Subject: Remote control robot for next year's range

Hello,

We sell toys online and need a remote control robot on imitation tracks. It is a low-price gift, so cost matters a great deal. We expect to sell 200,000 a year.

It drives forwards and backwards and turns on the spot on hard floors and thin mats. It should reach 0.2 m/s on fresh cells and cross a 1.5 mm mat edge either way. It obeys our existing 2.4 GHz handset, lights its eyes and plays sounds. The child poses head and arms by hand, and they stay put: the head at least 40 degrees each way, the arms at least 180 degrees. The body is white, the tracks black, the eyes blue. Scuffed paint is a regular complaint.

Our carton allows 170 mm in width, 130 in length and 150 in height, in any pose. Ready to run it should weigh under 350 g. It runs on ordinary AA cells (IEC LR6, up to 14.5 x 50.5 mm), 4.5 V in all, because lithium packs complicate our parcels. Cells put in backwards must do no harm; that is our commonest return. A child must not open the battery compartment without a tool, and nothing may drop out when a parent does.

It must meet EN 71-1 and ASTM F963. Please work with a 110 N push on the head, a 0.34 N m twist of the head, a 70 N pull on a hand and a child's 20 N push on a hand. Parcels get thrown, so nothing may come off in a 0.8 m drop onto a hard floor.

We assume the usual toy maker's set-up: board assembly, pad printing, die casting, moulding in hard and soft plastics, sewing, stamping, springs and wire parts, turned parts, blow moulding, ultrasonic welding, and catalogue suppliers for motors and fasteners.

Regards,
Product manager

# The design

**What has to move, and what only looks as if it does**

The tracks are for show, so I am free to choose what drives the robot. Turning on the spot means that the two sides run in opposite directions. One motor with a steering clutch is cheaper but can't do that, so I take two motors, each with one hidden wheel.

My first thought is a motor inside each track pod. A size 130 motor is 25 mm long without its shaft. A pod 26.9 mm wide has 23.9 mm between its side walls, so the motor doesn't fit across, and lengthwise it needs a crown gear. I put both motors back to back across the body instead, in one gear case 83 mm wide that is also the underbody. The pods hang on its ends.

The mat edge sets the gearing. I reckon with 310 g, or 3.0 N, all on two 21 mm wheels. At a 1.5 mm edge the wheel pivots with a lever of √(2 × 10.5 × 1.5 − 1.5²) = 5.4 mm, so each wheel needs 1.5 N × 5.4 mm = 8 mN m. At 4.5 V the motor gives 0.53 mN m at its rated load. Two stages, 10.9:1, give under 5 mN m after losses. Three stages (8:28, 9:28, 9:28) make 33.9:1 and give 0.53 × 33.9 × 0.73 = 13 mN m. The motor then turns at about 7,500 rpm, the wheel at 221 rpm, and the robot runs at 0.24 m/s.

The driver holds each motor to 0.15 V / 0.43 ohm = 0.35 A. Without that limit two stalled motors draw 2 × 4.5 / 6 = 1.5 A, above the 1.1 A that the resettable fuse holds. At the limit a wheel gives 27 mN m, or 2.5 N at the tyre. Two wheels then push with more than the robot's weight, so the tyres slip first.

Gears are moulded acetal, module 0.5, and run in greased plain bores or on steel pins. The half axle is steel wire with a 2.5 mm shank and 2 mm ends for gear and wheel. It needs a second bearing in the outer pod half. If the head push puts 55 N on a wheel at 60 mm from the middle, an axle held only by the case, which ends at 41.5, bends with 55 × 18.5 = 1,020 N mm, or 660 MPa in the shank. Held at both ends it sees about 216 N mm, or 275 MPa in the 2 mm wheel seat. Drawn C10C yields from about 300 MPa, which leaves hardly any margin, so a stronger wire has to be specified.

Acetal rollers stand under nose and tail. Fixed front rollers would lift the tyres off the floor at an edge, so the front pins ride up 1.7 mm in slots. The rear pair stands 0.6 mm above the tyres' lowest line, and the robot rests back on it by one degree. The gear case clears the floor by 1.7 mm, just enough for the mat.

**One seam through neck and shoulders**

Head and arms must turn, hold a pose and not pull out. Snap-in pegs are quick to fit, but what snaps in can be pulled out. I split the torso into chest and back instead, on a plane that leans forward 0.25 mm per mm of height. It passes through both the shoulder axis, 55 mm up, and the neck axis at the neck's flange. One closing movement traps the neck's flange and both arm pegs.

The neck is a hollow drum. A foam ring round it brakes it, and a gap in its flange meets a stop at 45 degrees each way, which also protects the six leads inside. A twist of 0.34 N m puts about 22 N on that stop. An O-ring brakes each shoulder with an estimated 25 mN m. An arm of about 5 g needs about 1.

The arms are the hard case. A 70 N pull at the claw, 52 mm from the shoulder, makes 3.6 N m. The 9.5 mm peg with its 3.2 mm core has a section modulus of 83 mm³, so it sees 44 MPa. ABS bears about that for a short time, with nothing to spare, so the arms are polycarbonate, which yields at about 60 MPa. A stop on the peg's head, at 7 mm radius, would take 150 N from the child's 20 N push. So the pod's cover is the stop both ways, with ribs under its roof down to the pod.

**Shells and colours**

At 200,000 a year every shell is injection moulded in coloured plastic, the arms in polycarbonate and the rest in ABS, so there is no paint to scuff. White over black then means separate pieces: black pods with white covers. Each pod is split down the middle and drawn sideways, because the tread ribs run that way and leave the mould without slides. Walls are 1.5 mm on head and torso, 1.3 round the pods and 1.8 in the arms.

The eye rings are opal polycarbonate. Four blue lamps stand about 10 mm behind each, far enough for their light to merge. The loudspeaker sits under slots in the crown. The power slider, at the back of the head, moves up for on, so that the finger doesn't turn the head.

**Cells, and cells the wrong way round**

4.5 V means three AA cells. Laid flat under the drive they add 14.5 mm plus about 3 mm of wall and door, and the 133 mm robot then uses up the whole 150. I stack them across the back, each 5.5 mm further back than the one above, so that they follow its slope.

Stamped spring-steel plates connect them. Moulded lips stand about 0.7 mm over the embossed pip of each plate. A plus nub, at least 1 mm high, reaches the pip; the flat end of a reversed cell doesn't. The main board adds a guard against reversed supply.

The door has two hooks and one screw. The screw's waist lies in a tapped hole in the door, so the undone screw stays with it.

**Assembly and service**

Axles, gears and motors drop into the open gear case one by one, and its lid closes over them. The neck is screwed to the head's bottom before the head is closed, and its 5.6 x 15.4 mm way passes the finished plug of the leads. Contacts and main board go into the back. With the back lying face up, drive unit, head and arms are laid in, and the chest closes over them. Six screws go in from behind. Then come the inner pod halves with their inner covers already glued on, wheels, rollers, outer halves and outer covers.

Thirty tapping screws are all 2.3 x 8 mm. The battery plug has a different pitch from the others and fits only its own socket. For repair, the outer covers prise off and show the pod screws.

**Against the brief**

- Size: met. 149 mm over the false hubs, 133 high, and about 116 long at worst, with the head turned and an arm stretched back.
- Mass: my estimate is 310 g with cells, under the 350 but over the 270 I had set myself. To be weighed.
- Speed: met by calculation, 0.24 m/s at the motors' rated load on fresh cells.
- Turning on the spot: met; each wheel has its own reversible motor. The rear rollers drag sideways 32 mm behind the axle and the tyres push 60 mm from the middle, so the tyres win even with half the weight on the rollers.
- Mat edge: torque and clearance suffice, but the tyre needs a grip of about 0.6 on the edge. To be tested.
- Poses: met, 45 degrees each way for the head and 223 for the arms. How long the friction lasts is to be tested.
- EN 71-1 and ASTM F963, with the 110 N push, 0.34 N m twist, 20 N push and 0.8 m drop: to be tested. In the drop I watch the outer covers, which hold by pressed pegs with small beads. The beads are only 0.04 mm high and a press fit in ABS slackens, so each cover needs a deeper catch.
- 70 N pull: to be tested, with no margin in the torso. I expect it to dent the lip of the shoulder's pad and leave the claw about 1 mm out of place. The O-ring's groove also leaves under 1 mm of ABS at the seam. Before release the pad and the peg's head need wider bearing faces, and the groove a thicker wall. The 8 mm elbow is no better off than the peg: 70 N × 34.7 mm on 50 mm³ makes 48 MPa. In ABS neither would have a margin, and an arm that snaps in a child's hand leaves a sharp stump. So both halves of each arm are moulded in polycarbonate, whose 60 MPa is a quarter more than the elbow sees. It costs more than ABS, and I specify a glue and a grease for the ring that don't crack it. The 48 MPa leaves out the elbow's sharp inside corners, which still need a radius.
- Reversed cells: no contact by the sizes; to be tested with cheap cells.
- Cells: met. The troughs are 14.9 mm across, and leave about 2.2 mm for the spring behind a 50.5 mm cell.
- Battery door: met. It needs a screwdriver, its screw is captive, and the contact springs hold each cell with at least 3.5 N, so a friction of 0.04 at its ends carries its 0.23 N.
- Colours: met without paint.
- Handset, lights and sound: the outputs of motor driver and voice chip are still to be tested under load. That it obeys your handset isn't shown: I need the radio protocol from you for the controller's program.
- Cost: not costed. Handed pods, covers and arms mean many moulds, which the volume has to carry. Pieces, moulds and assembly must be priced before any mould is ordered, and I ask you for a target price.

The low gear case is the price of hiding the drive: on deep carpet this robot will drag.

design.py (build123d, millimetres) builds the pieces and their assembly, and ends with product, the parts list, where each made piece names the folder of its shop programs. Its other words: bodies: what moves as one, the first standing still; joins: how the copies of a body hold; joints: a tree, each at 0 in the pose drawn; holds_by: the pair that keeps a setting, or hand, or load; flexible: thin and springy; stops: copies that meet at the end of a range; couples: gears, screws, belts and cables; rolls: how it runs on the floor; cables: drawn only; order: each copy with the way it comes from, and how far; show: about six seconds of the product at work; along: threaded on before the wire is fixed; in_place: wound, tied or threaded where it sits; yearly: how many are made in a year; spec: the ratings, loads, sizes and flows of such a product; turn: leaves its place by turning; drives: what moves each axis. Part 1 of 3:

FILE: design.py
"""Remote-controlled toy robot with imitation tracks. It looks toward -y, its left side is +x, its neck stands on the z axis."""
import math
from bisect import bisect
from functools import cache
from itertools import accumulate

from build123d import *


X, Y, Z = Vector(1, 0, 0), Vector(0, 1, 0), Vector(0, 0, 1)
SIDES = (1, -1)  # left, right
FAR = 120  # past every piece

# Mouldings and their screws
WALL, RIB = 1.5, 1.2
DRAFT, FINE_DRAFT = 1, 0.6  # walls; ribs and bores
SHUT_OFF = 3.5  # the lean of a window's edge, where one half of the mould shuts on the other
CORNER_R = WALL / 2  # inside corners between walls
GATE_SUNK = 0.6  # where another piece lies close, a gate's face is set back from it by this much
LINE_W, LINE_DEEP = 0.6, 0.3  # panel lines
PINCH, GLUE_GAP, PLAY = 0.03, 0.06, 0.25  # across a pressed peg that a knurl or shutter secures, a glued and a turning peg
CORD, CORD_SQUEEZE, CORD_GROOVE = 1.5, 0.25, 1.9  # a greased O-ring brakes each shoulder with about 25 mN m
SCREW_D, SCREW_L, SCREW_HEAD_D, SCREW_HEAD_H = 2.3, 8, 4.4, 1.9
PILOT_D, PILOT_DEEP, CLEAR_D, BOSS_D = 1.8, 7.5, 2.5, 4.4
WELL_D, WELL_FLOOR, TOWER_D, SPIGOT = 5, 1.5, 7.4, 0.8  # the boss's tip sits SPIGOT deep in the tower

# Head, from the middle of its seam
HEAD_Z, HEAD_TILT = 109.3, 4
HEAD = Pos(0, 0, HEAD_Z) * Rot(-HEAD_TILT, 0, 0)
HEAD_HALF, HEAD_BACK, HEAD_UP, HEAD_DOWN, HEAD_PLAN_R, HEAD_EDGE_R = 34.4, 28.2, 20.3, 18.8, 19, 17
BROW_TOP, BROW_LOW, CHIN_TOP, CHIN_LOW = -42.6, -36.2, -31.3, -30.1  # front edges of the two shells
HEAD_SCREWS = [(side * x, y, z) for x, y, z in ((22, -17, 9.5), (20, 19, 7.5)) for side in SIDES]
FLOOR_RIB_X, FLOOR_RIB_L, FLOOR_RIB_H = 5.2, 46, 3.5
VENT_LENGTHS, VENT_PITCH, VENT_W = (12, 21, 24, 24, 21, 12), 3.7, 1.5
SPEAKER_Y, SPEAKER_Z = -2.5, HEAD_UP - WALL - 1
FACE_W, FACE_H, FACE_R, FACE_Z, FACE_Y, FACE_WALL = 63.6, 34.2, 14.3, 0.75, -42.8, 1.5
FACE_ACROSS_R, FACE_UP_R = 160, 60  # its crown
FLANGE_W, FLANGE_H, FLANGE_R, FLANGE_Y, FLANGE_T = 65.3, 35.7, 15.2, -28.6, 1.4
FLANGE_FLAT_Z = HEAD_UP - WALL - GATE_SUNK  # a flat on top of that flange keeps its gate clear of the head's roof
EYE_X, EYE_D, PUPIL_D, EYE_T, EYE_CONE, PUPIL_SEAT, PEG_D = 16.5, 24.8, 15, 3, 9, 1.8, 3
EYE_BOARD, EYE_BOARD_Y, EYE_SCREW_Z, BOARD_T = (54, 22), -28.5, 7, 1.2  # far enough behind the rings for the light of its lamps to merge
LAMPS, LAMP_CIRCLE = 4, (EYE_D + PUPIL_D) / 2  # behind each ring
STRIPE_H, STRIPE_FROM, STRIPE_TO, STRIPE_BACK = 6.4, -24.7, 12, 32.5
STRIPE_LIP, STRIPE_RIBS = 1.2, (-17, -6, 5)  # its flange lies between the wall and three ribs of each shell
EAR_Y, EAR_D, EAR_FACE_D, EAR_X = -12.7, 20.8, 17.4, 38.1
TAB_W, TAB_H, TAB_Z, TAB_END = 5, 4.8, 3.1, 31.8  # power slider
SWITCH_Y, SWITCH_L, SWITCH_W, SWITCH_H, SWITCH_TRAVEL, LEVER = 17.6, 8.6, 4.4, 4.5, 2, (2, 1.5, 4)
SWITCH_Z = TAB_Z + SWITCH_TRAVEL / 2  # it slides up for on, so that the finger does not turn the head

# Neck
NECK_D, NECK_FLANGE_D, NECK_FLANGE_Z, NECK_FLANGE_T = 28, 32.6, 83.9, 2
NECK_SCREW_X, NECK_SCREW_Z = 9.2, 92.6
FOAM_BORE, FOAM_D, FOAM_H, FOAM_SEAT_D = 27, 31, 1.5, 30.8  # a foam ring, stretched onto the neck and squeezed by 30%, brakes it with about 40 mN m
FOAM_Z = NECK_FLANGE_Z + NECK_FLANGE_T
NECK_WAY, NECK_WAY_R = (5.6, 15.4), 1  # passes the plug of the head's leads, a JST PHR-6 of 4.5 x 13.8
TIE_POST, TIE_Z, TIE_W, TIE_T, BUNDLE_D = (1.1, 3), 98, 2.5, 0.9, 2.7  # a cable tie holds the leads to a post beside their way
TIE_POST_X = (NECK_WAY[0] + RIB) / 2
BUNDLE_X = TIE_POST_X - (TIE_POST[0] + BUNDLE_D) / 2
NECK_GAP = 0.3  # over and under the flange at the seam; the draft leaves 0.25 in all at its front
NECK_RANGE, STOP_W = (-45, 45), 2
NECK_FLAT_Y = GATE_SUNK - NECK_FLANGE_D / 2  # a flat on the flange keeps its gate clear of the collar's groove

# Torso. Rows: height, half width at the seam, front, back, fullness in front and behind
SEAM_Y, SEAM_LEAN = 21.5, 0.25  # the seam at floor level, and how far it comes forward for each mm up
TORSO = [(12, 35, -18.5, 41, 3.8, 2.8), (20, 38, -22, 45, 3.7, 2.7), (32, 40.4, -27.8, 45.4, 3.5, 2.6), (43.5, 43.7, -32.4, 42.6, 3.3, 2.6),
         (49, 44.8, -34.4, 41, 3.2, 2.6), (55, 45, -30.4, 38.7, 2.9, 2.7), (61, 44, -23.9, 35.7, 2.6, 2.7), (67.5, 41, -17.1, 31.4, 2.4, 2.7),
         (71, 36.8, -13.5, 28.9, 2.3, 2.6), (74, 30.5, -10, 26.3, 2.2, 2.5), (76.3, 23, -7, 23.7, 2.1, 2.3), (78, 15, -5, 20, 2, 2)]
COLLAR_Z = 88.6
COLLAR = [(62, 21.2, -18.1, 27, 2, 2.3), (76, 19.8, -18.1, 23, 2, 2.3), (COLLAR_Z, 18.4, -18.1, 18.1, 2, 2.3)]
COLLAR_STEPS = [(85, 0.45), (80, 0.9)]  # height at the neck's axis, how far it stands out
COLLAR_STEP_SLOPE = 0.4
COLLAR_BAND = [(-5, 87.8), (7.2, 87.6), (14.7, 63), (-5, 63)]  # it stands out on each side, behind the seam
CHEST_LINES = [[(22.5, 78), (14.7, 61.3), (5.3, 49), (10, 33), (16.3, 12)], [(22.8, 63), (10, 48.5), (20.9, 24.5)],
               [(29.3, 76), (23, 63), (21.3, 48), (20.9, 24.5), (23.7, 12)], [(14.7, 61.3), (17.7, 57.3)], [(41, 71), (38, 67), (38.5, 50), (35.5, 32)]]
BACK_LINES = [[(41, 71), (38, 67), (39, 58), (37.5, 49.5)], [(29.3, 76), (27.6, 72.6)]]
SPINE_LINE = [(22.5, 78), (20.5, 73), (20.5, 22)]  # over back and door
TORSO_SCREWS = [(side * x, y, z) for x, y, z in ((12.6, 1.8, 79.4), (34.5, -11, 46.5)) for side in SIDES]
LUG_X, LUG_Y, LUG_Z, LUG_T = 34.3, -3, 35.5, 2  # the lowest screws clamp the gear case
BOSS_REACH = 20  # the chest's bosses end in its wall within this length
SCOOP_AT, SCOOP_R = Vector(34.5, 39.3, 62.5), 12  # two round dishes, in which a nail reaches under the door's edge

# Battery bay for three IEC LR6 cells (14.5 x 50.5), stepped to follow the back
CELL_D, CELL_L = 14.3, 50.3
CELL_STEP_Y, CELL_STEP_Z = 5.5, 14.5
CELLS = [(26.2 + k * CELL_STEP_Y, 47 - k * CELL_STEP_Z) for k in (-1, 0, 1)]
BAY_HALF, BAY_R, BAY_WALL, BAY_CORNER_R = 26.8, 7.45, 1.5, 1.5
DOOR_HALF, DOOR_LOW, DOOR_CORNER, DOOR_TOP, DOOR_GAP = 28.5, 23.5, 70.3, 75, 0.2
DOOR_SCREW, DOOR_HINGE = (0, 24.3, 71.6), (0, 45.5, DOOR_LOW)
DOOR_THREAD, DOOR_POCKET, WAIST_D = 4.5, 4.8, 1.5  # its screw is captive: undone, the thread lies in a pocket behind the door, and the waist in the door's tapped hole
DOOR_EDGE_Y, DOOR_BEVEL = 25.4, 25  # its top edge is bevelled to swing clear
BRIM_Y, BRIM_R = 24.5, 210  # the blunt edge of the back over the door, in plan
HOOK_X, HOOK_Y, HOOK_W, HOOK_T, HOOK_L, HOOK_NOTCH_Y, HOOK_RISE = 9, 41.3, 6, 1.4, 1.6, 39.6, 0.25
CONTACT_T, CONTACT_HALF, CONTACT_FRONT, CONTACT_REAR, TAIL_W, TAIL_END = 0.3, 4.8, -6.8, 5.9, 3.4, -16.6  # from the cell's axis
CONTACT_CORNER, LIP_T, LIP_LAP, LIP_END = 2, 1, 0.9, 1.5  # lips hold each plate's edges to the wall, and keep a reversed cell off it
PIP_D, PIP_H = 4, 0.35  # an embossed pip meets the lowest plus nub of IEC 60086-2 (1 high) before the cell's shoulder meets the lips
LATCH_W, LATCH_ROOT, LATCH_L, LATCH_ANGLE, LATCH_BEND_R, LATCH_SLOT = 1.2, -15, 6, 11.5, 1.2, 0.4  # a lance in the tail, which springs out behind the bay's floor
SPRING_WIRE, SPRING_D, SPRING_TIP_D, SPRING_TURNS, SPRING_FREE = 0.5, 7, 3.2, 3.5, 5  # conical, at each minus end: 3.5 to 7 N on cells of 49.5 to 50.5
CONTACT_X, CONTACT_GIVE = BAY_HALF - CONTACT_T, 0.1  # the cell's plus end bends its plate onto the drafted wall
CELL_WAYS = (1, -1, 1)  # the side of each plus end
SPRING_FITTED = 2 * CONTACT_X + CONTACT_GIVE - PIP_H - CELL_L
MAIN_BOARD, MAIN_BOARD_Y, MAIN_BOARD_Z, MAIN_SCREW_X, MAIN_SCREW_Z = (46, 34), 7, 52, 19, CELLS[1][1]

# Arms, from the shoulder in the arm's seam. Rows: y, lower edge, upper edge, half thickness
SHOULDER_Z, ARM_X, ARM_WALL, ARM_SPLAY = 55, 51.5, 1.8, 4
SHOULDER_Y = SEAM_Y - SEAM_LEAN * SHOULDER_Z
SHOULDER_OUT, SHOULDER_IN, SHOULDER_PAD_D, ARM_COLLAR_D = 45.7, 41.2, 12.5, 11.3
ARM_PEG_D, ARM_SEAT_D, ARM_HEAD_D, ARM_HEAD_T, ARM_CORE_D, PEG_FILLET = 9.5, 9, 14.4, 2.6, 3.2, 0.4
SHOULDER_X = SHOULDER_IN + CORD / 2  # the ring lies in a seat of the peg, against its head
RING_LEAD, FOAM_LEAD = 22, 16  # the seats of the soft rings flare by these angles toward the seam
ARM_RANGE = (-19, 204)  # the pod's cover stops it both ways, so no stop can wring the peg off
UPPER_ARM = [(-17.3, -13.4, -1.8, 4.5), (-11, -11.9, 2.2, 5.2), (-4, -10.8, 4.9, 5.4), (1, -8.4, 5.9, 5.1), (3.5, -6.2, 5.3, 4.4), (5.5, -3.2, 3.6, 2.9), (6.3, -1, 1.8, 1.3)]
FOREARM = [(-37, -7.7, -1.1, 3.1), (-35.5, -7.9, -1.1, 3.2), (-28.5, -10.8, -1.7, 4.1), (-20.3, -13.6, -2.1, 4.6)]
CUFF = [(-43.5, -7.6, -0.3, 3.6), (-41, -7.9, 0.1, 3.9), (-38, -8.2, 0, 3.9), (-35.7, -8.3, -0.4, 3.8)]
ELBOW_Y, ELBOW_Z, ELBOW_D = -18.8, -7.7, 8
HAND_PLAN = [(0, -43), (3.4, -43), (5, -46.5), (5, -53), (3.2, -56), (-2.5, -57), (-2.5, -54.4), (1.4, -53.6), (2.5, -52), (2.5, -47.5), (0, -44.4)]
HAND_SIDE = [(-42, -7), (-47, -7.3), (-55.5, -5.8), (-57.2, -2.2), (-55, 1.4), (-49, 0), (-42, -1)]
THUMB = [(-42.5, -3.6), (-42.5, -0.6), (-44.8, 0.6), (-47.2, 3), (-48.4, 2.2), (-46.8, -1.6), (-44.6, -3.6)]
ARM_RIBS, ARM_RIB_PITCH, ARM_RIB_SLANT = 7, 2.7, 18
ARM_PANEL = [(-14.6, -3.6), (-7.3, 1), (-0.5, 3.2), (3, 2.5), (4.1, -0.2), (1.6, -4.7), (-3, -8.2), (-8.2, -9.2), (-14.3, -9.6)]  # the line round the ribs
ARM_DOWELS, ARM_DOWEL_D = [(ELBOW_Y, ELBOW_Z), (-40, -3.9)], 1.8
ARM_POSE = {1: 0, -1: -3}

# Pods (the left one)
POD_IN, POD_SEAM, POD_OUT, POD_WALL, POD_SOLE, POD_TOP = 41.5, 55, 68.4, 1.3, 2.9, 35
NOSE_Y, NOSE_R, TAIL_Y, TAIL_R = -28.9, 10, 38.3, 15.3
TREAD_H, TREAD_ROOT, TREAD_TIP, TREAD_PITCH, TREAD_FIRST, TREAD_COUNT = 1, 3.2, 1.8, 6.2, -25, 11
NOSE_TREADS, TAIL_TREADS = range(123, 250, 31), range(-69, 25, 23)  # degrees
HUB_Y, HUB_Z, HUB_STEPS = 39.6, 15, [(11.3, 1.4), (9.4, 2.9), (7, 4.4), (4.2, 5.7)]  # false wheel: radius and height of each ring
IDLER_Y, IDLER_Z, IDLER_R, NOSE_RINGS = 21.7, 9.2, 3.6, (4, 2.4)
POD_SCREWS, SKIRT_PEGS, SKIRT_PEG_D = [(-15, 13), (22, 28.3)], [(-23, 24.3), (37, 30)], 2.4
COVER_PEGS, COVER_PEG_D, COVER_PINCH, COVER_BEAD, SOCKET_X = [(-5, 24), (31, 29)], 4.4, 0.1, 0.04, 64.9  # the outer cover prises off its pod
COVER_RIBS, COVER_RIB_T = (-7, -3, 4, 11, 25.5, 38.5), 1  # where the arm lands, and under the panel lines
COVER_IN, COVER_OUT, COVER_T, COVER_EDGE_R, BAND_STEP = 39.8, 70.1, 1.3, 2, 0.4
HUMP_Y, HUMP_Z, HUMP_R, HUMP_FROM, COVER_NOSE, COVER_TAIL_Z = 26, 20.3, 25, 107, (-38, 23.6), 26.7
SKIRT_NOSE = [(-34, 27), (-33.3, 22.3), (-31.6, 18.8), (-29.2, 17.6), (-19.7, 17.3), (-19.7, 12.6), (-27.4, 12.2), (-34.4, 10.9), (-33.1, 8), (-30.2, 5.7)]
SKIRT_EDGE = [(-30.2, 5.7), (-14, 5.4), (-3, 6), (3.9, 8.9), (10.6, 13.4), (17.4, 18.2), (24.1, 22.9), (30.8, 25.6), (39.7, COVER_TAIL_Z)]
BAND_EDGE = [(-33, 10.2), (-18.5, 11.4), (-7.2, 14.1), (1.8, 19.2), (10.8, 24.8), (22, 28.7), (33.1, 30.2), (44.8, 29), (50.3, 27.8)]
BEAD_EDGE = [(-33, 7.9), (-14, 7.7), (-4, 8.5), (2.8, 11.3), (9.4, 15.6), (16.2, 20.3), (23.2, 24.7), (30.4, 27.2), (39.7, 28.2), (50.1, 27.4)]
TAIL_LIP = [(49.3, 25), (50.9, 25), (50.9, 27.9), (49.3, 28.7)]
COVER_LINES = [[(10.9, 43), (10.9, 33.3), (-5, 21), (-19.9, 17)], [(25.3, 46), (25.3, 29.6)]]
LOUVRE_Y, LOUVRE_Z, LOUVRE_PITCH, LOUVRE_H, RIVETS = 13.8, 37.2, 3.3, 6.4, [(13.3, 31.8), (22.9, 31)]
SKIRT_TIP = [(-36, 12), (-32, 12), (-32.2, 9.6), (-29.5, 7), (-36, 7)]  # the bead runs up round the skirt's tip
ROOF_LINE = (-9, COVER_LINES[0][0][0])  # the seam opens to a line under the arm
INNER_SKIRT = [(-35.2, 27), (-34.5, 22.3), (-31.2, 19), (-13, 26.5), (-13, 31), (-10, 32), (30, 32), (31.5, COVER_TAIL_Z)]
NOSE_CHAMFER_Z, TAIL_CHAMFER = {1: 24.8, -1: 24.3}, [(52, 24.6), (47, 29.6)]  # inside the ends of each half's roof, at the seam
TORSO_BAY = [(41.6, -12), (42.6, -3), (44.7, 10), (44, 20), (41.6, 28)]  # where the inner cover gives way to the torso

AXLE_Y, WHEEL_D, WHEEL_X, WHEEL_W, RIM_D, RIDGE_D, RIDGE_W, TYRE_STRETCH = 7.5, 21, 60, 6, 17, 18, 1.6, 0.4
AXLE_D, SHANK_D, AXLE_FROM, AXLE_L, RUN = 2, 2.5, 26, 40, 0.15  # gear and wheel are pressed up to the ends of the shank; RUN: play of a plain bore
ROLLER_D, ROLLER_W, ROLLER_YS, ROLLER_PIN = 11.6, 3, (-30, 39.7), (2, 14)
DIMPLE_X, DIMPLE_D = 3, 2  # round the gate in the roller's side
ROLLER_FLOAT = 1.7  # the front pins ride up in slots, so that the tyres keep the floor at a mat's edge of 2 mm, either way
ROLLER_LIFT = 0.6  # the rear pair stands above the tyres' lowest line; the robot rests back on it by one degree
ROLLER_SEATS = [(ROLLER_YS[0], ROLLER_D / 2, ROLLER_FLOAT), (ROLLER_YS[1], ROLLER_D / 2 + ROLLER_LIFT, 0)]  # y, z, travel

# Gear case and gears
MODULE, SHIFT, BACKLASH, MOTOR_TEETH, PINION_TEETH, WHEEL_TEETH = 0.5, 0.4, 0.06, 8, 9, 28
RATIO = WHEEL_TEETH ** 3 / (MOTOR_TEETH * PINION_TEETH ** 2)
CASE_FRONT, CASE_REAR, CASE_SOLE, CASE_BELLY, CASE_SPLIT, CASE_TOP, CASE_WALL, SUMP_FLOOR = -12, 25, 1.7, 12, 21.5, 30.7, 1.4, 1.1
SUMP_FOOT, SUMP_NECK, SUMP_HEEL, BULKHEAD_X, BULKHEAD_T, CASE_FOOT_X = 33, 24.4, 16, 30.1, 1.6, 8
CASE_SCREWS = [(side * x, y, CASE_SPLIT) for x, y in ((20, -5), (36.8, 21.3)) for side in SIDES]
CASE_MOUNTS, LID_MOUNT, CASE_DOWELS, CASE_DOWEL_D = [(-8.6, 7), (18, 8.3)], (9.4, 27), [(-7, 17.5), (14.5, 14)], 2
MOUNT_SEAT, MOUNT_SEAT_D, MOUNT_DEEP = 3, 6.4, 6  # each pod hangs on three screws, whose heads bear on bosses
THRUST_X, THRUST_YS = 39.15, (-3.4, 10.1)  # the end wall is thicker here, for the gears' hubs and the blind seats of their pins
ANVIL_X = 24.7  # each axle's slot opens through the sump, so that an anvil bears the axle while its wheel is pressed on
LID_WAY = (5.2, 16)  # passes the motors' plugs, JST PHR-2 of 4.5 x 5.8
MOTOR_X, MOTOR_Y, CRADLES = 29.1, 13, (12, 24)
MOTOR_D, MOTOR_FLATS, MOTOR_L, MOTOR_CAP, MOTOR_BOSS_D, MOTOR_BOSS_H, MOTOR_SHAFT_D, MOTOR_SHAFT_L, MOTOR_TABS = 20.1, 15.1, 25, 5, 6.1, 1.6, 2, 9, 3  # size 130
GEAR_PIN, GEAR_PIN_X = (1.5, 11), 29.4
GEAR_BOSS, GEAR_BOSS_D, GEAR_W, GEAR_PINION_W, PINION_W, OUTPUT_W, HUB_D = 0.5, 3.4, 1.6, 3.4, 3, 2, 5.2
PINION_X, FIRST_X, SECOND_X, OUTPUT_X = 31.3, 31.05, 33.35, 35.85
GEAR_L, OUTPUT_L, END_PLAY = GEAR_BOSS + GEAR_W + GEAR_PINION_W, OUTPUT_W + 2 * GEAR_BOSS, 0.15
PINION_BORE = MOTOR_X + MOTOR_SHAFT_L - PINION_X  # the shaft bottoms in it
PINION_L, SHANK_STEP = PINION_BORE + 1, (SHANK_D - AXLE_D) / 2
MOTOR_AT, AXLE_AT = Vector(0, MOTOR_Y, CASE_SPLIT), Vector(0, AXLE_Y, WHEEL_D / 2)
FIRST_AT = MOTOR_AT - Y * MODULE * (MOTOR_TEETH + WHEEL_TEETH) / 2
STAGE = MODULE * (PINION_TEETH + WHEEL_TEETH) / 2
SECOND_AT = (FIRST_AT + AXLE_AT) / 2 + X.cross(FIRST_AT - AXLE_AT).normalized() * math.sqrt(STAGE ** 2 - (FIRST_AT - AXLE_AT).length ** 2 / 4)

# Loudspeaker as sold
SPEAKER_D = 28  # outside diameter
SPEAKER_H = 5  # depth over all
SPEAKER_RIM = 2  # width of the gasket on the rim
SPEAKER_RIM_H = 0.6  # gasket thickness
SPEAKER_TRAY = 2.6  # basket depth, rim to floor
SPEAKER_FLOOR = 22  # diameter of the basket's floor
SPEAKER_CUP = 13.5  # magnet cup diameter
SPEAKER_VENT = 2.2  # vents in the floor


# ---------------------------------------------------------------- features that the mouldings share

def tan(degrees):
    return math.tan(math.radians(degrees))


def polar(radius, degrees, centre=(0, 0)):
    return centre[0] + radius * math.cos(math.radians(degrees)), centre[1] + radius * math.sin(math.radians(degrees))


def across(x):
    """The sketch plane at x, with y to the right and z up."""
    return Plane.YZ.offset(x)


def facing(y):
    """The sketch plane at y, with x to the right and z up; its normal is -y."""
    return Plane.XZ.offset(-y)


def post(at, way, d, length, draft=FINE_DRAFT):
    """A boss, pin or bore that is d across at its start and widens by its draft."""
    plane = Plane(at, z_dir=way)
    return Solid.make_cone(d / 2, d / 2 + length * tan(draft), length, plane) if draft else Solid.make_cylinder(d / 2, length, plane)


def blade(at, way, size, length, draft=FINE_DRAFT):
    """A rib or pocket along an axis; size: its start, along the two other axes in the order x, y, z."""
    u, v = [axis for axis in (X, Y, Z) if not axis.dot(way)]
    rings = [Wire.make_polygon([Vector(at) + way * run + u * a * (size[0] / 2 + run * tan(draft)) + v * b * (size[1] / 2 + run * tan(draft))
                                for a, b in ((-1, -1), (1, -1), (1, 1), (-1, 1))]) for run in (0, length)]
    return Solid.make_loft(rings, ruled=True)


def prism(plane, points, length):
    return Solid.extrude(plane * Face(Wire.make_polygon(points)), plane.z_dir * length)


def span(x=(-FAR, FAR), y=(-FAR, FAR), z=(-FAR, FAR)):
    low, high = zip(*(sorted(pair) for pair in (x, y, z)))
    return Solid.make_box(*(b - a for a, b in zip(low, high)), Plane(low))


def pilot(at, way, deep=PILOT_DEEP):
    """The hole that a tapping screw cuts its thread in, with a lead-in."""
    return [post(Vector(at) + way * deep, -way, PILOT_D + 0.08 - 2 * deep * tan(FINE_DRAFT), deep + 1), post(Vector(at) + way * 0.35, -way, PILOT_D, 0.45, 40)]


def tower(at, way, length, spigot=SPIGOT):
    """The wall round a screw's well. The screw runs along way, and enters its boss at the point given."""
    return post(Vector(at) + way * spigot, -way, TOWER_D, length)


def well(at, way, length):
    return post(Vector(at) - way * WELL_FLOOR, -way, WELL_D, length)


def well_cuts(at, way, length):
    return [well(at, way, length), post(Vector(at) - way * 2, way, CLEAR_D, 3, 0), post(at, way, BOSS_D + 0.2, SPIGOT + 0.1, 5)]


def ribbons(plane, lines, length, mirrored=False):
    """Panel lines, drawn as strips LINE_W wide and carried along the plane's normal."""
    strips = []
    for line in lines + [[(-u, v) for u, v in line] for line in lines if mirrored]:
        with BuildLine() as path:
            FilletPolyline(line, radius=6) if len(line) > 2 else Line(line)
        strips.append(Solid.extrude(plane * Face(path.wire().offset_2d(LINE_W / 2)), plane.z_dir * length))
    return strips[0].fuse(*strips[1:]) if strips[1:] else strips[0]


def lead_in(radius, flare, turn):
    """Two tangents to a seat's circle, which open by flare toward the direction turn."""
    feet = [polar(radius, turn + way * (90 + flare)) for way in SIDES]
    return [feet[0], feet[1], polar(radius, turn - flare, feet[1]), polar(radius, turn + flare, feet[0])]


def stop_disc(d, hub_d, swing, middle):
    """A flange with a gap about the direction middle, in which a stop STOP_W wide lets it turn by swing."""
    with BuildSketch() as disc:
        Circle(d / 2)
        ends = [(way, middle + way * swing / 2) for way in SIDES]
        (a, b), (c, e) = [[polar(STOP_W / 2, angle + way * 90, polar(r, angle)) for r in (0, d)] for way, angle in ends]
        Polygon(a, c, e, polar(2 * d, middle), b, align=None, mode=Mode.SUBTRACT)
        Circle(hub_d / 2)
    return disc.face()


def half_section(level, u0, u1, base, crown, n, tilt):
    """Half a rounded outline: from u0 to u1 on the line base, bulging to crown. n: 2 an ellipse, 3 fuller. It leans in from base for draft."""
    middle, half, high = (u0 + u1) / 2, (u1 - u0) / 2, crown - base
    lean = min(0.05 * abs(high), 0.5 * half)
    turns = [k * math.pi / 400 for k in range(401)]
    rise = [math.sin(t) ** (2 / n) if 0 < k < 400 else 0 for k, t in enumerate(turns)]
    fine = [Vector(middle + (half - lean * r) * math.copysign(abs(math.cos(t)) ** (2 / n), math.cos(t)), base + high * r, level + tilt * abs(high) * r) for t, r in zip(turns, rise)]
    run = [0, *accumulate((b - a).length for a, b in zip(fine, fine[1:]))]
    spots = [(bisect(run, s := run[-1] * k / 12) - 1, s) for k in range(1, 12)]
    points = [fine[0], *(fine[i] + (fine[i + 1] - fine[i]) * ((s - run[i]) / (run[i + 1] - run[i])) for i, s in spots), fine[-1]]
    ways = [Vector(-lean, way * high, way * tilt * abs(high)).normalized() * (run[-1] / 12) for way in SIDES]
    return Wire([Edge.make_spline(points, ways, parameters=list(range(13)), scale=False), Edge.make_line(fine[-1], fine[0])])


def even(rows, count):
    """Rows at even steps, on curves that pass through the given ones and never overshoot them."""
    steps = [math.hypot(b[0] - a[0], max(abs(v - u) for u, v in zip(a[1:5], b[1:5]))) for a, b in zip(rows, rows[1:])]
    rates = [[(v - u) / h for u, v in zip(a, b)] for a, b, h in zip(rows, rows[1:], steps)]
    slopes = [rates[0], *([2 * p * q / (p + q) if p * q > 0 else 0 for p, q in zip(a, b)] for a, b in zip(rates, rates[1:])), rates[-1]]
    out = []
    for i in range(count):
        s, k = i * sum(steps) / (count - 1), 0
        while k < len(steps) - 1 and s > steps[k]:
            s, k = s - steps[k], k + 1
        t, h = s / steps[k], steps[k]
        out.append([(1 + 2 * t) * (1 - t) ** 2 * a + t * (1 - t) ** 2 * h * p + t * t * (3 - 2 * t) * b + t * t * (t - 1) * h * q
                    for a, b, p, q in zip(rows[k], rows[k + 1], slopes[k], slopes[k + 1])])
    return out


def half_body(rows, count, wall=0, past=0, ends=(1, 1), at=Plane.XY):
    """A smooth half shell's body through rows (level, u0, u1, base, crown, n), or with wall the room in it.
    past: how far it runs on beyond its base; ends: the draft of its two flat ends, in degrees."""
    way = math.copysign(1, rows[0][4] - rows[0][3])
    inner = []
    for k, (level, u0, u1, base, crown, n) in enumerate(rows):
        a, b = rows[max(k - 1, 0)], rows[min(k + 1, len(rows) - 1)]
        step = lambda i: wall * math.hypot(1, (b[i] - a[i]) / (b[0] - a[0]))
        inner.append((level, u0 + step(1), u1 - step(2), base - way * past, crown - way * step(4), n))
    tilts = [tan(ends[0]) * max(0, 1 - 4 * k / count) - tan(ends[1]) * max(0, 1 - 4 * (count - 1 - k) / count) for k in range(count)]
    return Solid.make_loft([at * half_section(*row, tilt) for row, tilt in zip(even(inner, count), tilts)])


def other_hand(piece):
    with BuildPart() as twin:
        add(piece)
        mirror(about=Plane.YZ, mode=Mode.REPLACE)
    return twin.part


# ---------------------------------------------------------------- head

@cache
def head_skin(up, inset=0):
    """The upper (1) or lower (-1) half of the head, open to the front."""
    with BuildPart() as skin:
        with BuildSketch():
            with Locations((0, HEAD_BACK - FAR / 2)):
                RectangleRounded(2 * (HEAD_HALF - inset), FAR - 2 * inset, HEAD_PLAN_R - inset)
        extrude(amount=(HEAD_UP if up > 0 else HEAD_DOWN) - inset, taper=DRAFT)
        fillet(skin.faces().sort_by(Axis.Z)[-1].edges(), HEAD_EDGE_R - inset)
        if up < 0:
            mirror(about=Plane.XY, mode=Mode.REPLACE)
    return skin.solid()


def face_outline(w, h, r, y):
    with BuildSketch(facing(y)) as outline:
        with Locations((0, FACE_Z)):
            RectangleRounded(w, h, r)
    return outline.sketch.face()


def face_seat(up):
    """Two ribs round the shell's mouth, with the face's flange between them."""
    ribs = [blade((0, y, 0), Z * up, (FAR, RIB), HEAD_UP + 1, 0.2) for y in (FLANGE_Y - RIB / 2 - 0.15, FLANGE_Y + FLANGE_T + RIB / 2 + 0.15)]
    mouth = Solid.extrude(face_outline(FACE_W + 0.2, FACE_H + 0.2, FACE_R + 0.1, 0), -Y * FAR)
    return [piece for rib in ribs for piece in (rib - mouth).solids()]


def stripe_slots():
    with BuildPart() as slots:
        with BuildSketch(across(STRIPE_BACK - RIB), across(RIB - STRIPE_BACK - 8)):
            with Locations((STRIPE_TO - FAR / 2, 0)):
                SlotOverall(FAR, STRIPE_H)
        extrude(amount=8)
    return slots.solids()


def stripe_ribs(up):
    """They stand behind the stripes' flanges, with a lead-in at the seam."""
    back, high = STRIPE_BACK - RIB - 0.05, STRIPE_H / 2 + STRIPE_LIP + 0.15
    outline = [(back - 1.8, 0.1), (back - 0.5, 0.1), (back - 0.04, 1), (back, high), (HEAD_HALF, high), (HEAD_HALF, HEAD_UP), (back - 2.1, HEAD_UP)]
    return [prism(facing(FAR / 2), [(side * x, up * z) for x, z in outline], FAR) & blade((0, y, 0), Z * up, (FAR, RIB - 0.2), HEAD_UP) for side in SIDES for y in STRIPE_RIBS]


def head_openings(up):
    """What is cut from a shell's rim: its front, the slots for the stripes and the notch for the slider."""
    low, high = (BROW_LOW, BROW_TOP) if up > 0 else (CHIN_TOP, CHIN_LOW)
    with BuildPart() as openings:
        add(prism(across(-FAR / 2), [(low, 0), (high, HEAD_UP if up > 0 else -HEAD_DOWN), (high, up * 30), (-FAR, up * 30), (-FAR, 0)], FAR))
        add(stripe_slots())
        if up > 0:
            add(blade((0, HEAD_BACK - 1, TAB_Z + TAB_H / 2 + SWITCH_TRAVEL + PLAY), -Z, (TAB_W + 2 * PLAY, 2 * WALL + 2), 9, SHUT_OFF))
    return openings.part


def vents():
    with BuildPart() as slots:
        with BuildSketch(Plane.XY.offset(HEAD_UP - WALL - 0.5)):
            for k, length in enumerate(VENT_LENGTHS):
                with Locations((0, SPEAKER_Y + (k - (len(VENT_LENGTHS) - 1) / 2) * VENT_PITCH)):
                    SlotOverall(length, VENT_W)
        extrude(amount=WALL + 1)
    return slots.part


def switch_cradle():
    """Two channels that the upright switch slides into, and the rib that stops it."""
    middle, size = SWITCH_Y + SWITCH_H / 2, (SWITCH_W + 0.2, SWITCH_H + 0.2)
    with BuildPart() as cradle:
        add(blade((0, middle, 0.5), Z, (size[0] + 2 * RIB, size[1] + 1.8), HEAD_UP, 0.5))
        add([blade((0, middle, 0), Z, hole, HEAD_UP + 1, -0.5) for hole in (size, (LEVER[1] + 1.1, 10))], mode=Mode.SUBTRACT)
        add(blade((0, middle, SWITCH_Z + SWITCH_L / 2 + 0.05), Z, (size[0] + RIB, RIB), HEAD_UP - SWITCH_L))
    return cradle.part


def make_head_top():
    with BuildPart() as room:
        add(head_skin(1, WALL))
        add(face_seat(1) + stripe_ribs(1) + [post(at, Z, BOSS_D, HEAD_UP) for at in HEAD_SCREWS], mode=Mode.SUBTRACT)
        with BuildSketch(Plane.XZ.shift_origin((0, 0, 0)).offset(-SPEAKER_Y)):  # the loudspeaker's seat
            r = SPEAKER_D / 2
            Polygon((r - 1.3, HEAD_UP), (r - 1.2, SPEAKER_Z), (r + 0.1, SPEAKER_Z), (r + 0.2, SPEAKER_Z - 1.8), (r + 1.2, SPEAKER_Z - 1.8), (r + 1.3, HEAD_UP), align=None)
        revolve(axis=Axis((0, SPEAKER_Y, 0), Z), mode=Mode.SUBTRACT)
        add(switch_cradle(), mode=Mode.SUBTRACT)
    with BuildPart() as shell:
        add(head_skin(1))
        add(room.part, mode=Mode.SUBTRACT)
        add([head_openings(1), vents()], mode=Mode.SUBTRACT)
        add([cut for at in HEAD_SCREWS for cut in pilot(at, Z)], mode=Mode.SUBTRACT)
    return shell.part


def neck_way(grow, z, length):
    """The way of the head's leads, or with grow the spigot round it."""
    with BuildPart() as way:
        with BuildSketch(Plane.XY.offset(z)):
            RectangleRounded(*(size + 2 * grow for size in NECK_WAY), NECK_WAY_R + grow)
        extrude(amount=length)
    return way.part


def neck_holes():
    """Holes in the head's floor for the neck's spigot and its two screws."""
    below = -HEAD_DOWN - 1
    screws = [HEAD.inverse() * Pos(side * NECK_SCREW_X, 0, NECK_SCREW_Z - 1) for side in SIDES]
    spigot = (HEAD.inverse() * Pos(0, 0, NECK_SCREW_Z - 1.5)).position
    return [Pos(0, spigot.Y, 0) * neck_way(RIB + 0.15, below, 4), *(post((at.position.X, at.position.Y, below), Z, CLEAR_D + 0.2, 5, 0) for at in screws)]


def make_head_bottom():
    switch_foot = (0, SWITCH_Y + SWITCH_H / 2, SWITCH_Z - SWITCH_L / 2 - 0.05)
    with BuildPart() as room:
        add(head_skin(-1, WALL))
        add(face_seat(-1) + stripe_ribs(-1), mode=Mode.SUBTRACT)
    with BuildPart() as shell:
        add(head_skin(-1))
        add(room.part, mode=Mode.SUBTRACT)
        with BuildPart() as posts:
            add([tower(at, Z, 2 * HEAD_DOWN) for at in HEAD_SCREWS])
            add([blade(switch_foot, -Z, size, HEAD_DOWN) for size in ((RIB - 0.2, SWITCH_H), (SWITCH_W, RIB - 0.2))])  # the switch stands on a cross of ribs
            for side in SIDES:
                add(blade((side * FLOOR_RIB_X, 1, WALL + FLOOR_RIB_H - HEAD_DOWN), -Z, (RIB, FLOOR_RIB_L), FLOOR_RIB_H + WALL))  # spreads a push on the head over the neck
            add(HEAD.inverse() * Compound([post((side * NECK_SCREW_X, 0, NECK_SCREW_Z), -Z, SCREW_HEAD_D + 0.6, 1.2, 10) for side in SIDES]))  # level seats
            add(span(z=(-FAR, 0)) - head_skin(-1, WALL / 2), mode=Mode.SUBTRACT)
        add([head_openings(-1), *neck_holes()], mode=Mode.SUBTRACT)
        add([cut for at in HEAD_SCREWS for cut in well_cuts(at, Z, 2 * HEAD_DOWN)], mode=Mode.SUBTRACT)
    return shell.part


def face_body(inset):
    pivot, r, half = (0, FACE_Y + FACE_UP_R, FACE_Z), FACE_UP_R - inset, FACE_W / 2 + 3
    with BuildPart() as body:
        with BuildSketch(Plane(pivot, x_dir=X, z_dir=(0, *polar(1, 240)))):  # the crown's level curve, swung about a line across the head
            with BuildLine():
                edge = r - half ** 2 / (2 * FACE_ACROSS_R)
                Bezier((-half, edge), (0, 2 * r - edge), (half, edge))
                Polyline((half, edge), (half, r / 2), (-half, r / 2), (-half, edge))
            make_face()
        revolve(axis=Axis(pivot, X), revolution_arc=60)
        extrude(face_outline(FACE_W - 2 * inset, FACE_H - 2 * inset, FACE_R - inset, FLANGE_Y + FLANGE_T), 20, taper=DRAFT, mode=Mode.INTERSECT)
        if not inset:
            fillet(body.faces().sort_by(Axis.Y)[0].edges(), FACE_WALL)
    return body.part


def eye_place(side):
    """On the face's crown, z outward."""
    turn = math.degrees(math.asin(EYE_X / FACE_ACROSS_R))
    return Plane((side * EYE_X, FACE_Y + FACE_ACROSS_R * (1 - math.cos(math.radians(turn))), FACE_Z), x_dir=Z, z_dir=(side * tan(turn), -1, 0))


def face_tabs(inset):
    """The face's cheeks, which begin the side stripes."""
    out = HEAD_HALF - 0.1 - inset
    plan = [(FACE_W / 2 - 2.5, -37.5 + inset), (FACE_W / 2 - 0.5 - inset / 2, -37.5 + inset), (out - 0.15, -34 + inset / 2), (out, STRIPE_FROM - 0.1 + inset), (FACE_W / 2 - 2.5, STRIPE_FROM - 0.1 + inset)]
    wedge = blade((0, -38, 0), Y, (FAR, STRIPE_H - 0.45 - 2 * inset), 20)
    return [prism(Plane.XY.offset(-5), [(side * x, y) for x, y in plan], 10) & wedge for side in SIDES]


def eye_holes():
    return [eye_place(side) * post(Z * 0.5, -Z, EYE_D - 0.35, EYE_T + 1.2, EYE_CONE) for side in SIDES]


def make_face_plate():
    screws = [(0, EYE_BOARD_Y, FACE_Z + up * EYE_SCREW_Z) for up in SIDES]
    with BuildPart() as face:
        add(face_body(0))
        extrude(face_outline(FLANGE_W, FLANGE_H, FLANGE_R, FLANGE_Y + FLANGE_T), FLANGE_T)
        add(span(z=(FLANGE_FLAT_Z, FAR)), mode=Mode.SUBTRACT)
        add(face_tabs(0))
        add([face_body(FACE_WALL), span((-FACE_W / 2 + 1, FACE_W / 2 - 1), (FLANGE_Y + FLANGE_T, 0)), *face_tabs(FACE_WALL)], mode=Mode.SUBTRACT)
        add([post(at, -Y, BOSS_D, EYE_BOARD_Y - FACE_Y - 1.2) for at in screws])
        add([cut for at in screws for cut in pilot(at, -Y, EYE_BOARD_Y - FACE_Y - 2)], mode=Mode.SUBTRACT)
        add(eye_holes(), mode=Mode.SUBTRACT)
    return face.part


def make_eye_ring():
    r, pupil = EYE_D / 2 - 0.05, PUPIL_D / 2
    with BuildPart() as ring:
        with BuildSketch(Plane.XZ):
            with BuildLine():
                Polyline((r, -0.7), (r + (EYE_T - 0.7) * tan(EYE_CONE), -EYE_T), (PEG_D / 2, -EYE_T), (PEG_D / 2, -PUPIL_SEAT), (pupil, -PUPIL_SEAT), (pupil + 0.05, -0.2))
                RadiusArc((pupil + 0.05, -0.2), (r, -0.7), 25)
            make_face()
        revolve(axis=Axis.Z)
    return ring.part


def make_pupil():
    r, peg = PUPIL_D / 2 - 0.1, (PEG_D - GLUE_GAP) / 2
    with BuildPart() as pupil:
        with BuildSketch(Plane.XZ):
            with BuildLine():
                Polyline((r - 0.05, -0.4), (r, -PUPIL_SEAT), (peg, -PUPIL_SEAT), (peg, -EYE_T - 0.4), (peg - 0.3, -EYE_T - 0.7), (0, -EYE_T - 0.7), (0, 0.35))
                TangentArc((0, 0.35), (r - 0.05, -0.4), tangent=(1, 0))
            make_face()
        revolve(axis=Axis.Z)
    return pupil.part


def make_stripe():
    length, half = STRIPE_TO - STRIPE_FROM - 0.1, STRIPE_H / 2 - 0.1
    with BuildPart() as stripe:
        with BuildSketch(across(STRIPE_BACK)):
            with Locations((STRIPE_FROM, 0)):
                Rectangle(length - half, 2 * half, align=(Align.MIN, Align.CENTER))
            with Locations((STRIPE_FROM + length - half, 0)):
                Circle(half)
        extrude(amount=HEAD_HALF - 0.1 - STRIPE_BACK, taper=DRAFT)
        with BuildSketch(across(STRIPE_BACK)):  # the flange behind the shells
            with Locations((STRIPE_FROM, 0)):
                Rectangle(length - 1, STRIPE_H + 2 * STRIPE_LIP, align=(Align.MIN, Align.CENTER))
        extrude(amount=-RIB)
        add(post((HEAD_HALF, EAR_Y, 0), -X, PEG_D, 5, 0), mode=Mode.SUBTRACT)
    return stripe.part


def ear_hollow():
    return [post((EAR_X - WALL, 0, 0), -X, EAR_FACE_D - 2, 8, 14), *(Pos(0.05, 0, 0) * head_skin(up) for up in SIDES)]


def make_ear():
    """A conical cap about x that straddles the head's side."""
    r, root = EAR_D / 2, HEAD_HALF - 3
    with BuildPart() as ear:
        with BuildSketch() as outline:
            Polygon((root, 0), (EAR_X, 0), (EAR_X, EAR_FACE_D / 2), (HEAD_HALF + 0.4, r - 0.2), (root, r + 0.2), align=None)
            fillet(outline.vertices().group_by(Axis.X)[-1].sort_by(Axis.Y)[-1], 1)
        revolve(axis=Axis.X)
        add(ear_hollow(), mode=Mode.SUBTRACT)
        add(post((EAR_X - 1, 0, 0), -X, PEG_D + 1.2, EAR_X - 1 - HEAD_HALF + 0.1, 0))
        add(post((HEAD_HALF, 0, 0), -X, PEG_D - GLUE_GAP, 3, 0))
        chamfer(ear.edges().sort_by(Axis.X)[0], 0.3)
    return ear.part


SLIDER_Y = SWITCH_Y + SWITCH_H + 1.3


def make_slider():
    with BuildPart() as slider:
        with BuildSketch(facing(SLIDER_Y)):  # the shutter behind the notch also keeps it on the lever
            RectangleRounded(TAB_W + 2.4, TAB_H + 2 * SWITCH_TRAVEL + 2, 0.8)
        extrude(amount=-RIB)
        add(blade((0, SLIDER_Y + RIB, 0), Y, (TAB_W, TAB_H), TAB_END - SLIDER_Y - RIB, -FINE_DRAFT))
        fillet(slider.faces().sort_by(Axis.Y)[-1].edges(), 0.5)
        add(blade((0, SLIDER_Y, 0), Y, (LEVER[1] - PINCH, LEVER[0] - PINCH), LEVER[2] + 2, 0), mode=Mode.SUBTRACT)
    return slider.part


def under_head(drop):
    """All that lies above the plane that is drop below the head's floor."""
    return HEAD * span(z=(-HEAD_DOWN - drop, FAR))


def make_neck():
    journal, top = NECK_FLANGE_Z + NECK_FLANGE_T, NECK_SCREW_Z + 2
    screws = [(side * NECK_SCREW_X, 0, top) for side in SIDES]
    with BuildPart() as neck:
        extrude(Pos(0, 0, NECK_FLANGE_Z) * stop_disc(NECK_FLANGE_D, NECK_D, NECK_RANGE[1] - NECK_RANGE[0], 90), NECK_FLANGE_T, dir=Z)
        add(span(y=(-FAR, NECK_FLAT_Y)), mode=Mode.SUBTRACT)
        add(post((0, 0, journal), Z, NECK_D, 8, -FINE_DRAFT))
        add(under_head(0), mode=Mode.SUBTRACT)
        add(post((0, 0, top), -Z, NECK_D - 3.2, 12, DRAFT) - under_head(WALL), mode=Mode.SUBTRACT)
        add([post((x, y, NECK_SCREW_Z - SCREW_L - 0.4), Z, BOSS_D, 5.2) for x, y, _ in screws])
        add((neck_way(RIB, journal, 8) & under_head(WALL / 2)) - under_head(0.2 - WALL))
        add(blade((TIE_POST_X, 0, NECK_SCREW_Z - 1.5), Z, TIE_POST, TIE_Z + TIE_W + 1.5 - NECK_SCREW_Z, -FINE_DRAFT))
        add([neck_way(0, journal, 10), *(post(at, -Z, PILOT_D - 0.15, 12) for at in screws)], mode=Mode.SUBTRACT)
    return neck.part


# ---------------------------------------------------------------- torso; way is -1 for the chest and 1 for the back

def seam(z):
    return SEAM_Y - SEAM_LEAN * z


def beyond_seam(way):
    """The side of the seam on which the other shell lies."""
    return prism(across(-FAR), [(seam(-FAR), -FAR), (seam(2 * FAR), 2 * FAR), (-way * FAR, 2 * FAR), (-way * FAR, -FAR)], 2 * FAR)


def shell_rows(table, way):
    return [(z, -half, half, seam(z), front if way < 0 else back, n_front if way < 0 else n_back) for z, half, front, back, n_front, n_back in table]


@cache
def torso_body(way, wall=0):
    rows = shell_rows(TORSO, way)
    floor = [a + (b - a) * wall / (rows[1][0] - rows[0][0]) for a, b in zip(*rows[:2])]
    return half_body([floor, *rows[1:]], 26, wall, 0.5 + wall / 4)


@cache
def torso_hollow(way):
    """The room in a shell, with a round corner between floor and wall."""
    with BuildPart() as hollow:
        add(torso_body(way, WALL))
        fillet(hollow.faces().sort_by(Axis.Z)[0].edges().sort_by(SortBy.LENGTH)[-1], CORNER_R)
    return hollow.part

@cache
def collar_body(way, wall=0):
    return half_body(shell_rows(COLLAR, way), 6, wall, 0.7 + abs(wall) / 4, (0, FINE_DRAFT))


def wedge(z0, z1):
    """A layer that thins toward chest and back, for draft."""
    fall = 30 * tan(FINE_DRAFT)
    return prism(across(-FAR / 2), [(0, z0), (30, z0 + fall), (30, z1 - fall), (0, z1), (-30, z1 - fall), (-30, z0 + fall)], FAR)


def collar_hollow(way):
    """The room in the collar, with a round corner under the neck's shelf."""
    low, high = COLLAR[0][0] + 2, NECK_FLANGE_Z - NECK_GAP - RIB
    with BuildPart() as hollow:
        add(collar_body(way, WALL) & blade((0, way * 30, (low + high) / 2), -Y * way, (FAR, high - low - 60 * tan(FINE_DRAFT)), 40))
        fillet(hollow.faces().sort_by(Axis.Z)[-1].edges().sort_by(SortBy.LENGTH)[-1], CORNER_R)
    return hollow.part


def lid_outline(inset=0):
    return [(CASE_FRONT + inset, CASE_SPLIT), (CASE_FRONT + inset + 0.1, 25 - inset / 2), (-4 + inset / 3, CASE_TOP - inset),
            (21 - inset / 2, CASE_TOP - inset), (CASE_REAR - inset - 0.1, 25.4 - inset / 3), (CASE_REAR - inset, CASE_SPLIT)]


def case_notch():
    """The shells straddle the gear case and rest on the edges of its lid; between them the notch rises to the seam."""
    _, chin, brow, crown, nape, _ = lid_outline(-0.15)
    peak = CASE_TOP + (seam(CASE_TOP) - brow[0]) * tan(SHUT_OFF)
    return prism(across(-FAR / 2), [(chin[0] - 0.1, -FAR), (chin[0] - 0.1, chin[1]), (brow[0], CASE_TOP), (seam(peak), peak), (crown[0], CASE_TOP), (nape[0] + 0.1, nape[1]), (nape[0] + 0.1, -FAR)], FAR)


def shoulder_bore(way):
    """The bores for the arms' pegs and the seats for their rings, open toward the seam."""
    ring_d, normal = ARM_SEAT_D + 2 * (CORD - CORD_SQUEEZE), math.degrees(math.atan(SEAM_LEAN)) + 90 + 90 * way
    with BuildPart() as bore:
        for x, length, d in ((SHOULDER_IN + 4, 10, ARM_PEG_D + PLAY), (SHOULDER_IN + CORD_GROOVE - 1.5, 3, ring_d)):
            with BuildSketch(*(across(side * x) for side in SIDES)):
                with Locations((SHOULDER_Y, SHOULDER_Z)):
                    Circle(d / 2)
                    if d == ring_d:
                        Polygon(lead_in(d / 2, RING_LEAD, normal), align=None)
                with Locations((SHOULDER_Y - way * 2, SHOULDER_Z)):
                    Rectangle(4, d)
            extrude(amount=length / 2, both=True)
        add([post((side * (SHOULDER_OUT - PEG_FILLET + 0.1), SHOULDER_Y, SHOULDER_Z), X * side, ARM_PEG_D + PLAY - 0.2, 0.8, 45) for side in SIDES])  # clears the peg's fillet
    return bore.part


def neck_bore():
    return post((0, 0, NECK_FLANGE_Z), Z, NECK_D + PLAY, 10, 0)


def torso_room(way, hollow):
    """What the core leaves free, before bosses and battery bay."""
    groove = post((0, 0, NECK_FLANGE_Z - 1), Z, NECK_FLANGE_D + 0.6, 4, 0) & wedge(NECK_FLANGE_Z - NECK_GAP, NECK_FLANGE_Z + NECK_FLANGE_T + NECK_GAP)
    mouth = prism(Plane.XY.offset(NECK_FLANGE_Z), lead_in(FOAM_SEAT_D / 2, FOAM_LEAD, -90 * way), 5) & span(y=(-way, way * FAR))
    seat = (post((0, 0, NECK_FLANGE_Z), Z, FOAM_SEAT_D, 5, 0) + mouth) & wedge(NECK_FLANGE_Z + 1, FOAM_Z + FOAM_H + 0.2)
    stop = blade((0, NECK_D / 2 + 0.2, NECK_FLANGE_Z), Y, (STOP_W, 2 * (NECK_FLANGE_T + NECK_GAP)), 3, 0) - post((0, 0, FOAM_Z), Z, FOAM_SEAT_D, FOAM_H, 0)
    with BuildPart() as room:
        add(hollow)
        add(collar_hollow(way))
        add([post((0, 0, NECK_FLANGE_Z - 3), Z, NECK_D - 2, 4, 0), groove + seat - stop])  # shelf and grooves for the neck's flange and ring
        pad = [(SHOULDER_IN, SHOULDER_Y), (SHOULDER_IN - 20 * tan(DRAFT), SHOULDER_Y + 20), (50, SHOULDER_Y + 20), (50, SHOULDER_Y - 20), (SHOULDER_IN - 20 * tan(DRAFT), SHOULDER_Y - 20)]
        add([prism(Plane.XY.offset(SHOULDER_Z - ARM_HEAD_D), [(side * x, y) for x, y in pad], 2 * ARM_HEAD_D) for side in SIDES], mode=Mode.SUBTRACT)  # thrust faces for the arms
    return room.part


def shoulder_pads():
    return [post((side * SHOULDER_OUT, SHOULDER_Y, SHOULDER_Z), -X * side, SHOULDER_PAD_D, 2.8, 10) for side in SIDES]


def panel_lines(way, lines, inner):
    """Grooves along lines that are drawn as seen from the front, down to the body inner."""
    return ribbons(facing(FAR / 2), lines, FAR, mirrored=True) - inner - beyond_seam(way)


def make_chest():
    bosses = TORSO_SCREWS + [(side * LUG_X, LUG_Y, LUG_Z) for side in SIDES]
    with BuildPart() as chest:
        add(torso_body(-1))
        add(panel_lines(-1, CHEST_LINES, torso_body(-1, LINE_DEEP)), mode=Mode.SUBTRACT)
        add(collar_body(-1))
        for z, proud in COLLAR_STEPS:
            add(collar_body(-1, -proud) & prism(across(-30), [(10, z + 10 * COLLAR_STEP_SLOPE), (-30, z - 30 * COLLAR_STEP_SLOPE), (-30, 63 + proud), (10, 63 + proud)], 60))
        add(shoulder_pads())
        add(torso_room(-1, torso_hollow(-1)) - [post(at, -Y, BOSS_D, BOSS_REACH) - pilot(at, -Y, BOSS_REACH + 1) for at in bosses], mode=Mode.SUBTRACT)  # bosses, cored down to the wall
        add([beyond_seam(-1), case_notch(), shoulder_bore(-1), neck_bore()], mode=Mode.SUBTRACT)
        add([post(at, -Y, BOSS_D, 2) - pilot(at, -Y, BOSS_REACH + 1) for at in TORSO_SCREWS[:2]])  # the top bosses reach past the seam
    return chest.part


def bay(grow=0):
    """The three troughs, open to the rear and with round corners, or with grow the box round them."""
    r, flat = BAY_R + grow, (BAY_R + grow) * tan(22.5)
    ridge = [(-10.4, 6.7), (-6.7, 6)] if grow else [(-9.5, 7.95), (-4.7, 6.8), (-4.7, 5.85)]  # above each lower trough, from its cell's axis
    floor = [(y + dy, z + dz) for k, (y, z) in enumerate(CELLS) for dy, dz in [*(ridge if k else []), (-r, flat), (-r, -flat)]]
    (y0, z0), (y1, z1), rise = CELLS[0], CELLS[-1], 30 * tan(FINE_DRAFT)
    outline = [(y0 + 30, z0 + r + rise), (y0 - flat, z0 + r), *floor, (y1 - flat, z1 - r), (y1 + 30, z1 - r - rise)]
    corners = [(y + dy, z + dz) for y, z in CELLS for dy, dz in ((-r, flat), (-r, -flat))] + [outline[1], outline[-2]]
    valleys = [(y + ridge[-1][0], z + ridge[-1][1]) for y, z in CELLS[1:]] if grow else []
    with BuildPart() as troughs:
        with BuildSketch(across(0)) as section:
            Polygon(outline, align=None)
            for points, radius in ((corners, BAY_CORNER_R + grow), (valleys, CORNER_R)):
                for point in points:
                    fillet(section.vertices().sort_by_distance(point)[0], radius)
        extrude(amount=FAR / 2, both=True)
        add(blade((0, y0 - r - 1, 50), Y, (2 * (BAY_HALF + grow * 1.3), FAR), 50), mode=Mode.INTERSECT)
        if not grow:
            fillet([edge for end in (0, -1) for edge in troughs.faces().sort_by(Axis.X)[end].edges().sort_by(Axis.Y)[:-1]], CORNER_R)
    return troughs.part


def door_outline(grow):
    with BuildPart() as outline:
        with BuildSketch(facing(FAR / 2)) as sketch:
            with BuildLine():
                half = DOOR_HALF + grow
                Polyline((half, DOOR_CORNER + grow), (half, DOOR_LOW - grow), (-half, DOOR_LOW - grow), (-half, DOOR_CORNER + grow))
                ThreePointArc((-half, DOOR_CORNER + grow), (0, DOOR_TOP + grow), (half, DOOR_CORNER + grow))
            make_face()
            fillet(sketch.vertices(), 1.5 + grow)
        extrude(amount=FAR / 2, dir=-Y)
        add(Pos(0, 2, 0) * beyond_seam(1), mode=Mode.SUBTRACT)
    return outline.part


def brim():
    """Takes the feather edge off the back above the door."""
    return (door_outline(0.7) & span((-DOOR_HALF + 0.6, DOOR_HALF - 0.6), z=(DOOR_CORNER, FAR))) - post((0, BRIM_Y - BRIM_R, 0), Z, 2 * BRIM_R, FAR, 0) - torso_body(1, WALL - 0.2)


def door_recess():
    return post(DOOR_SCREW, Y, TOWER_D + 0.5, 8) & door_outline(0)


DOOR_BOSS = Vector(DOOR_SCREW) - Y * DOOR_POCKET


def door_pocket(grow=0):
    """Room for the undone screw's thread, which rises as the door swings out."""
    low, high = DOOR_BOSS.Z - CLEAR_D / 2 - 0.3, DOOR_TOP - 0.15
    return blade((0, DOOR_BOSS.Y - grow, (low + high) / 2), Y, (CLEAR_D + 0.5 + 2 * grow, high - low + 2 * grow), DOOR_POCKET + grow + 0.5)


def scoops(grow=0):
    return [Pos(side * SCOOP_AT.X, SCOOP_AT.Y, SCOOP_AT.Z) * Rot(0, 0, 90) * Solid.make_sphere(SCOOP_R + grow) for side in SIDES]


def hook_slots():
    """Notches in the bay's lower wall, with a channel under it for the core."""
    outline = [(CASE_REAR, DOOR_LOW - 4), (FAR, DOOR_LOW - 4), (FAR, DOOR_LOW + 4), (HOOK_NOTCH_Y, DOOR_LOW + 4), (HOOK_NOTCH_Y, DOOR_LOW + HOOK_RISE), (CASE_REAR, DOOR_LOW + HOOK_RISE + 0.15)]
    return [prism(across(-FAR / 2), outline, FAR) & blade((side * HOOK_X, 47, DOOR_LOW), -Y, (HOOK_W + 0.5, 20), 25) for side in SIDES]


def contact_places():
    """Side and row of each contact's tail."""
    return [(side, y, z) for side in SIDES for y, z in CELLS]


def tail_windows():
    return [blade((side * (BAY_HALF - 0.5), y - BAY_R + 1, z), -Y, (1, TAIL_W + 0.2), BAY_WALL + 2, 0) for side, y, z in contact_places()]


def contact_lips():
    """An angle rib at the two outer edges of each contact plate, open to the rear."""
    edges = [(side, side * row + 1 - side, side * up) for side in SIDES for row, up in ((0, 1), (0, -1), (1, 1), (2, -1))]
    length, lips = BAY_R + 0.5 + LIP_END, []
    for side, row, up in edges:
        y, z = CELLS[row]
        corner = lambda x, high, draft: blade((side * (x + 1), y - BAY_R - 0.5, z + up * high[0]), Y, (2, high[1]), length, draft)
        rib = corner(CONTACT_X - 0.02 - LIP_T, (CONTACT_HALF - LIP_LAP + 2, 4), -FINE_DRAFT)
        lips.append(rib - corner(CONTACT_X - 0.02, (0, 2 * CONTACT_HALF + 0.2), FINE_DRAFT))
    return lips


LEDGE = Pos(0, -1.5, -1.1)
BACK_SCREWS = TORSO_SCREWS + [(side * LUG_X, LUG_Y + LUG_T, LUG_Z) for side in SIDES]
BOARD_SCREWS = [(side * MAIN_SCREW_X, MAIN_BOARD_Y, MAIN_SCREW_Z) for side in SIDES]
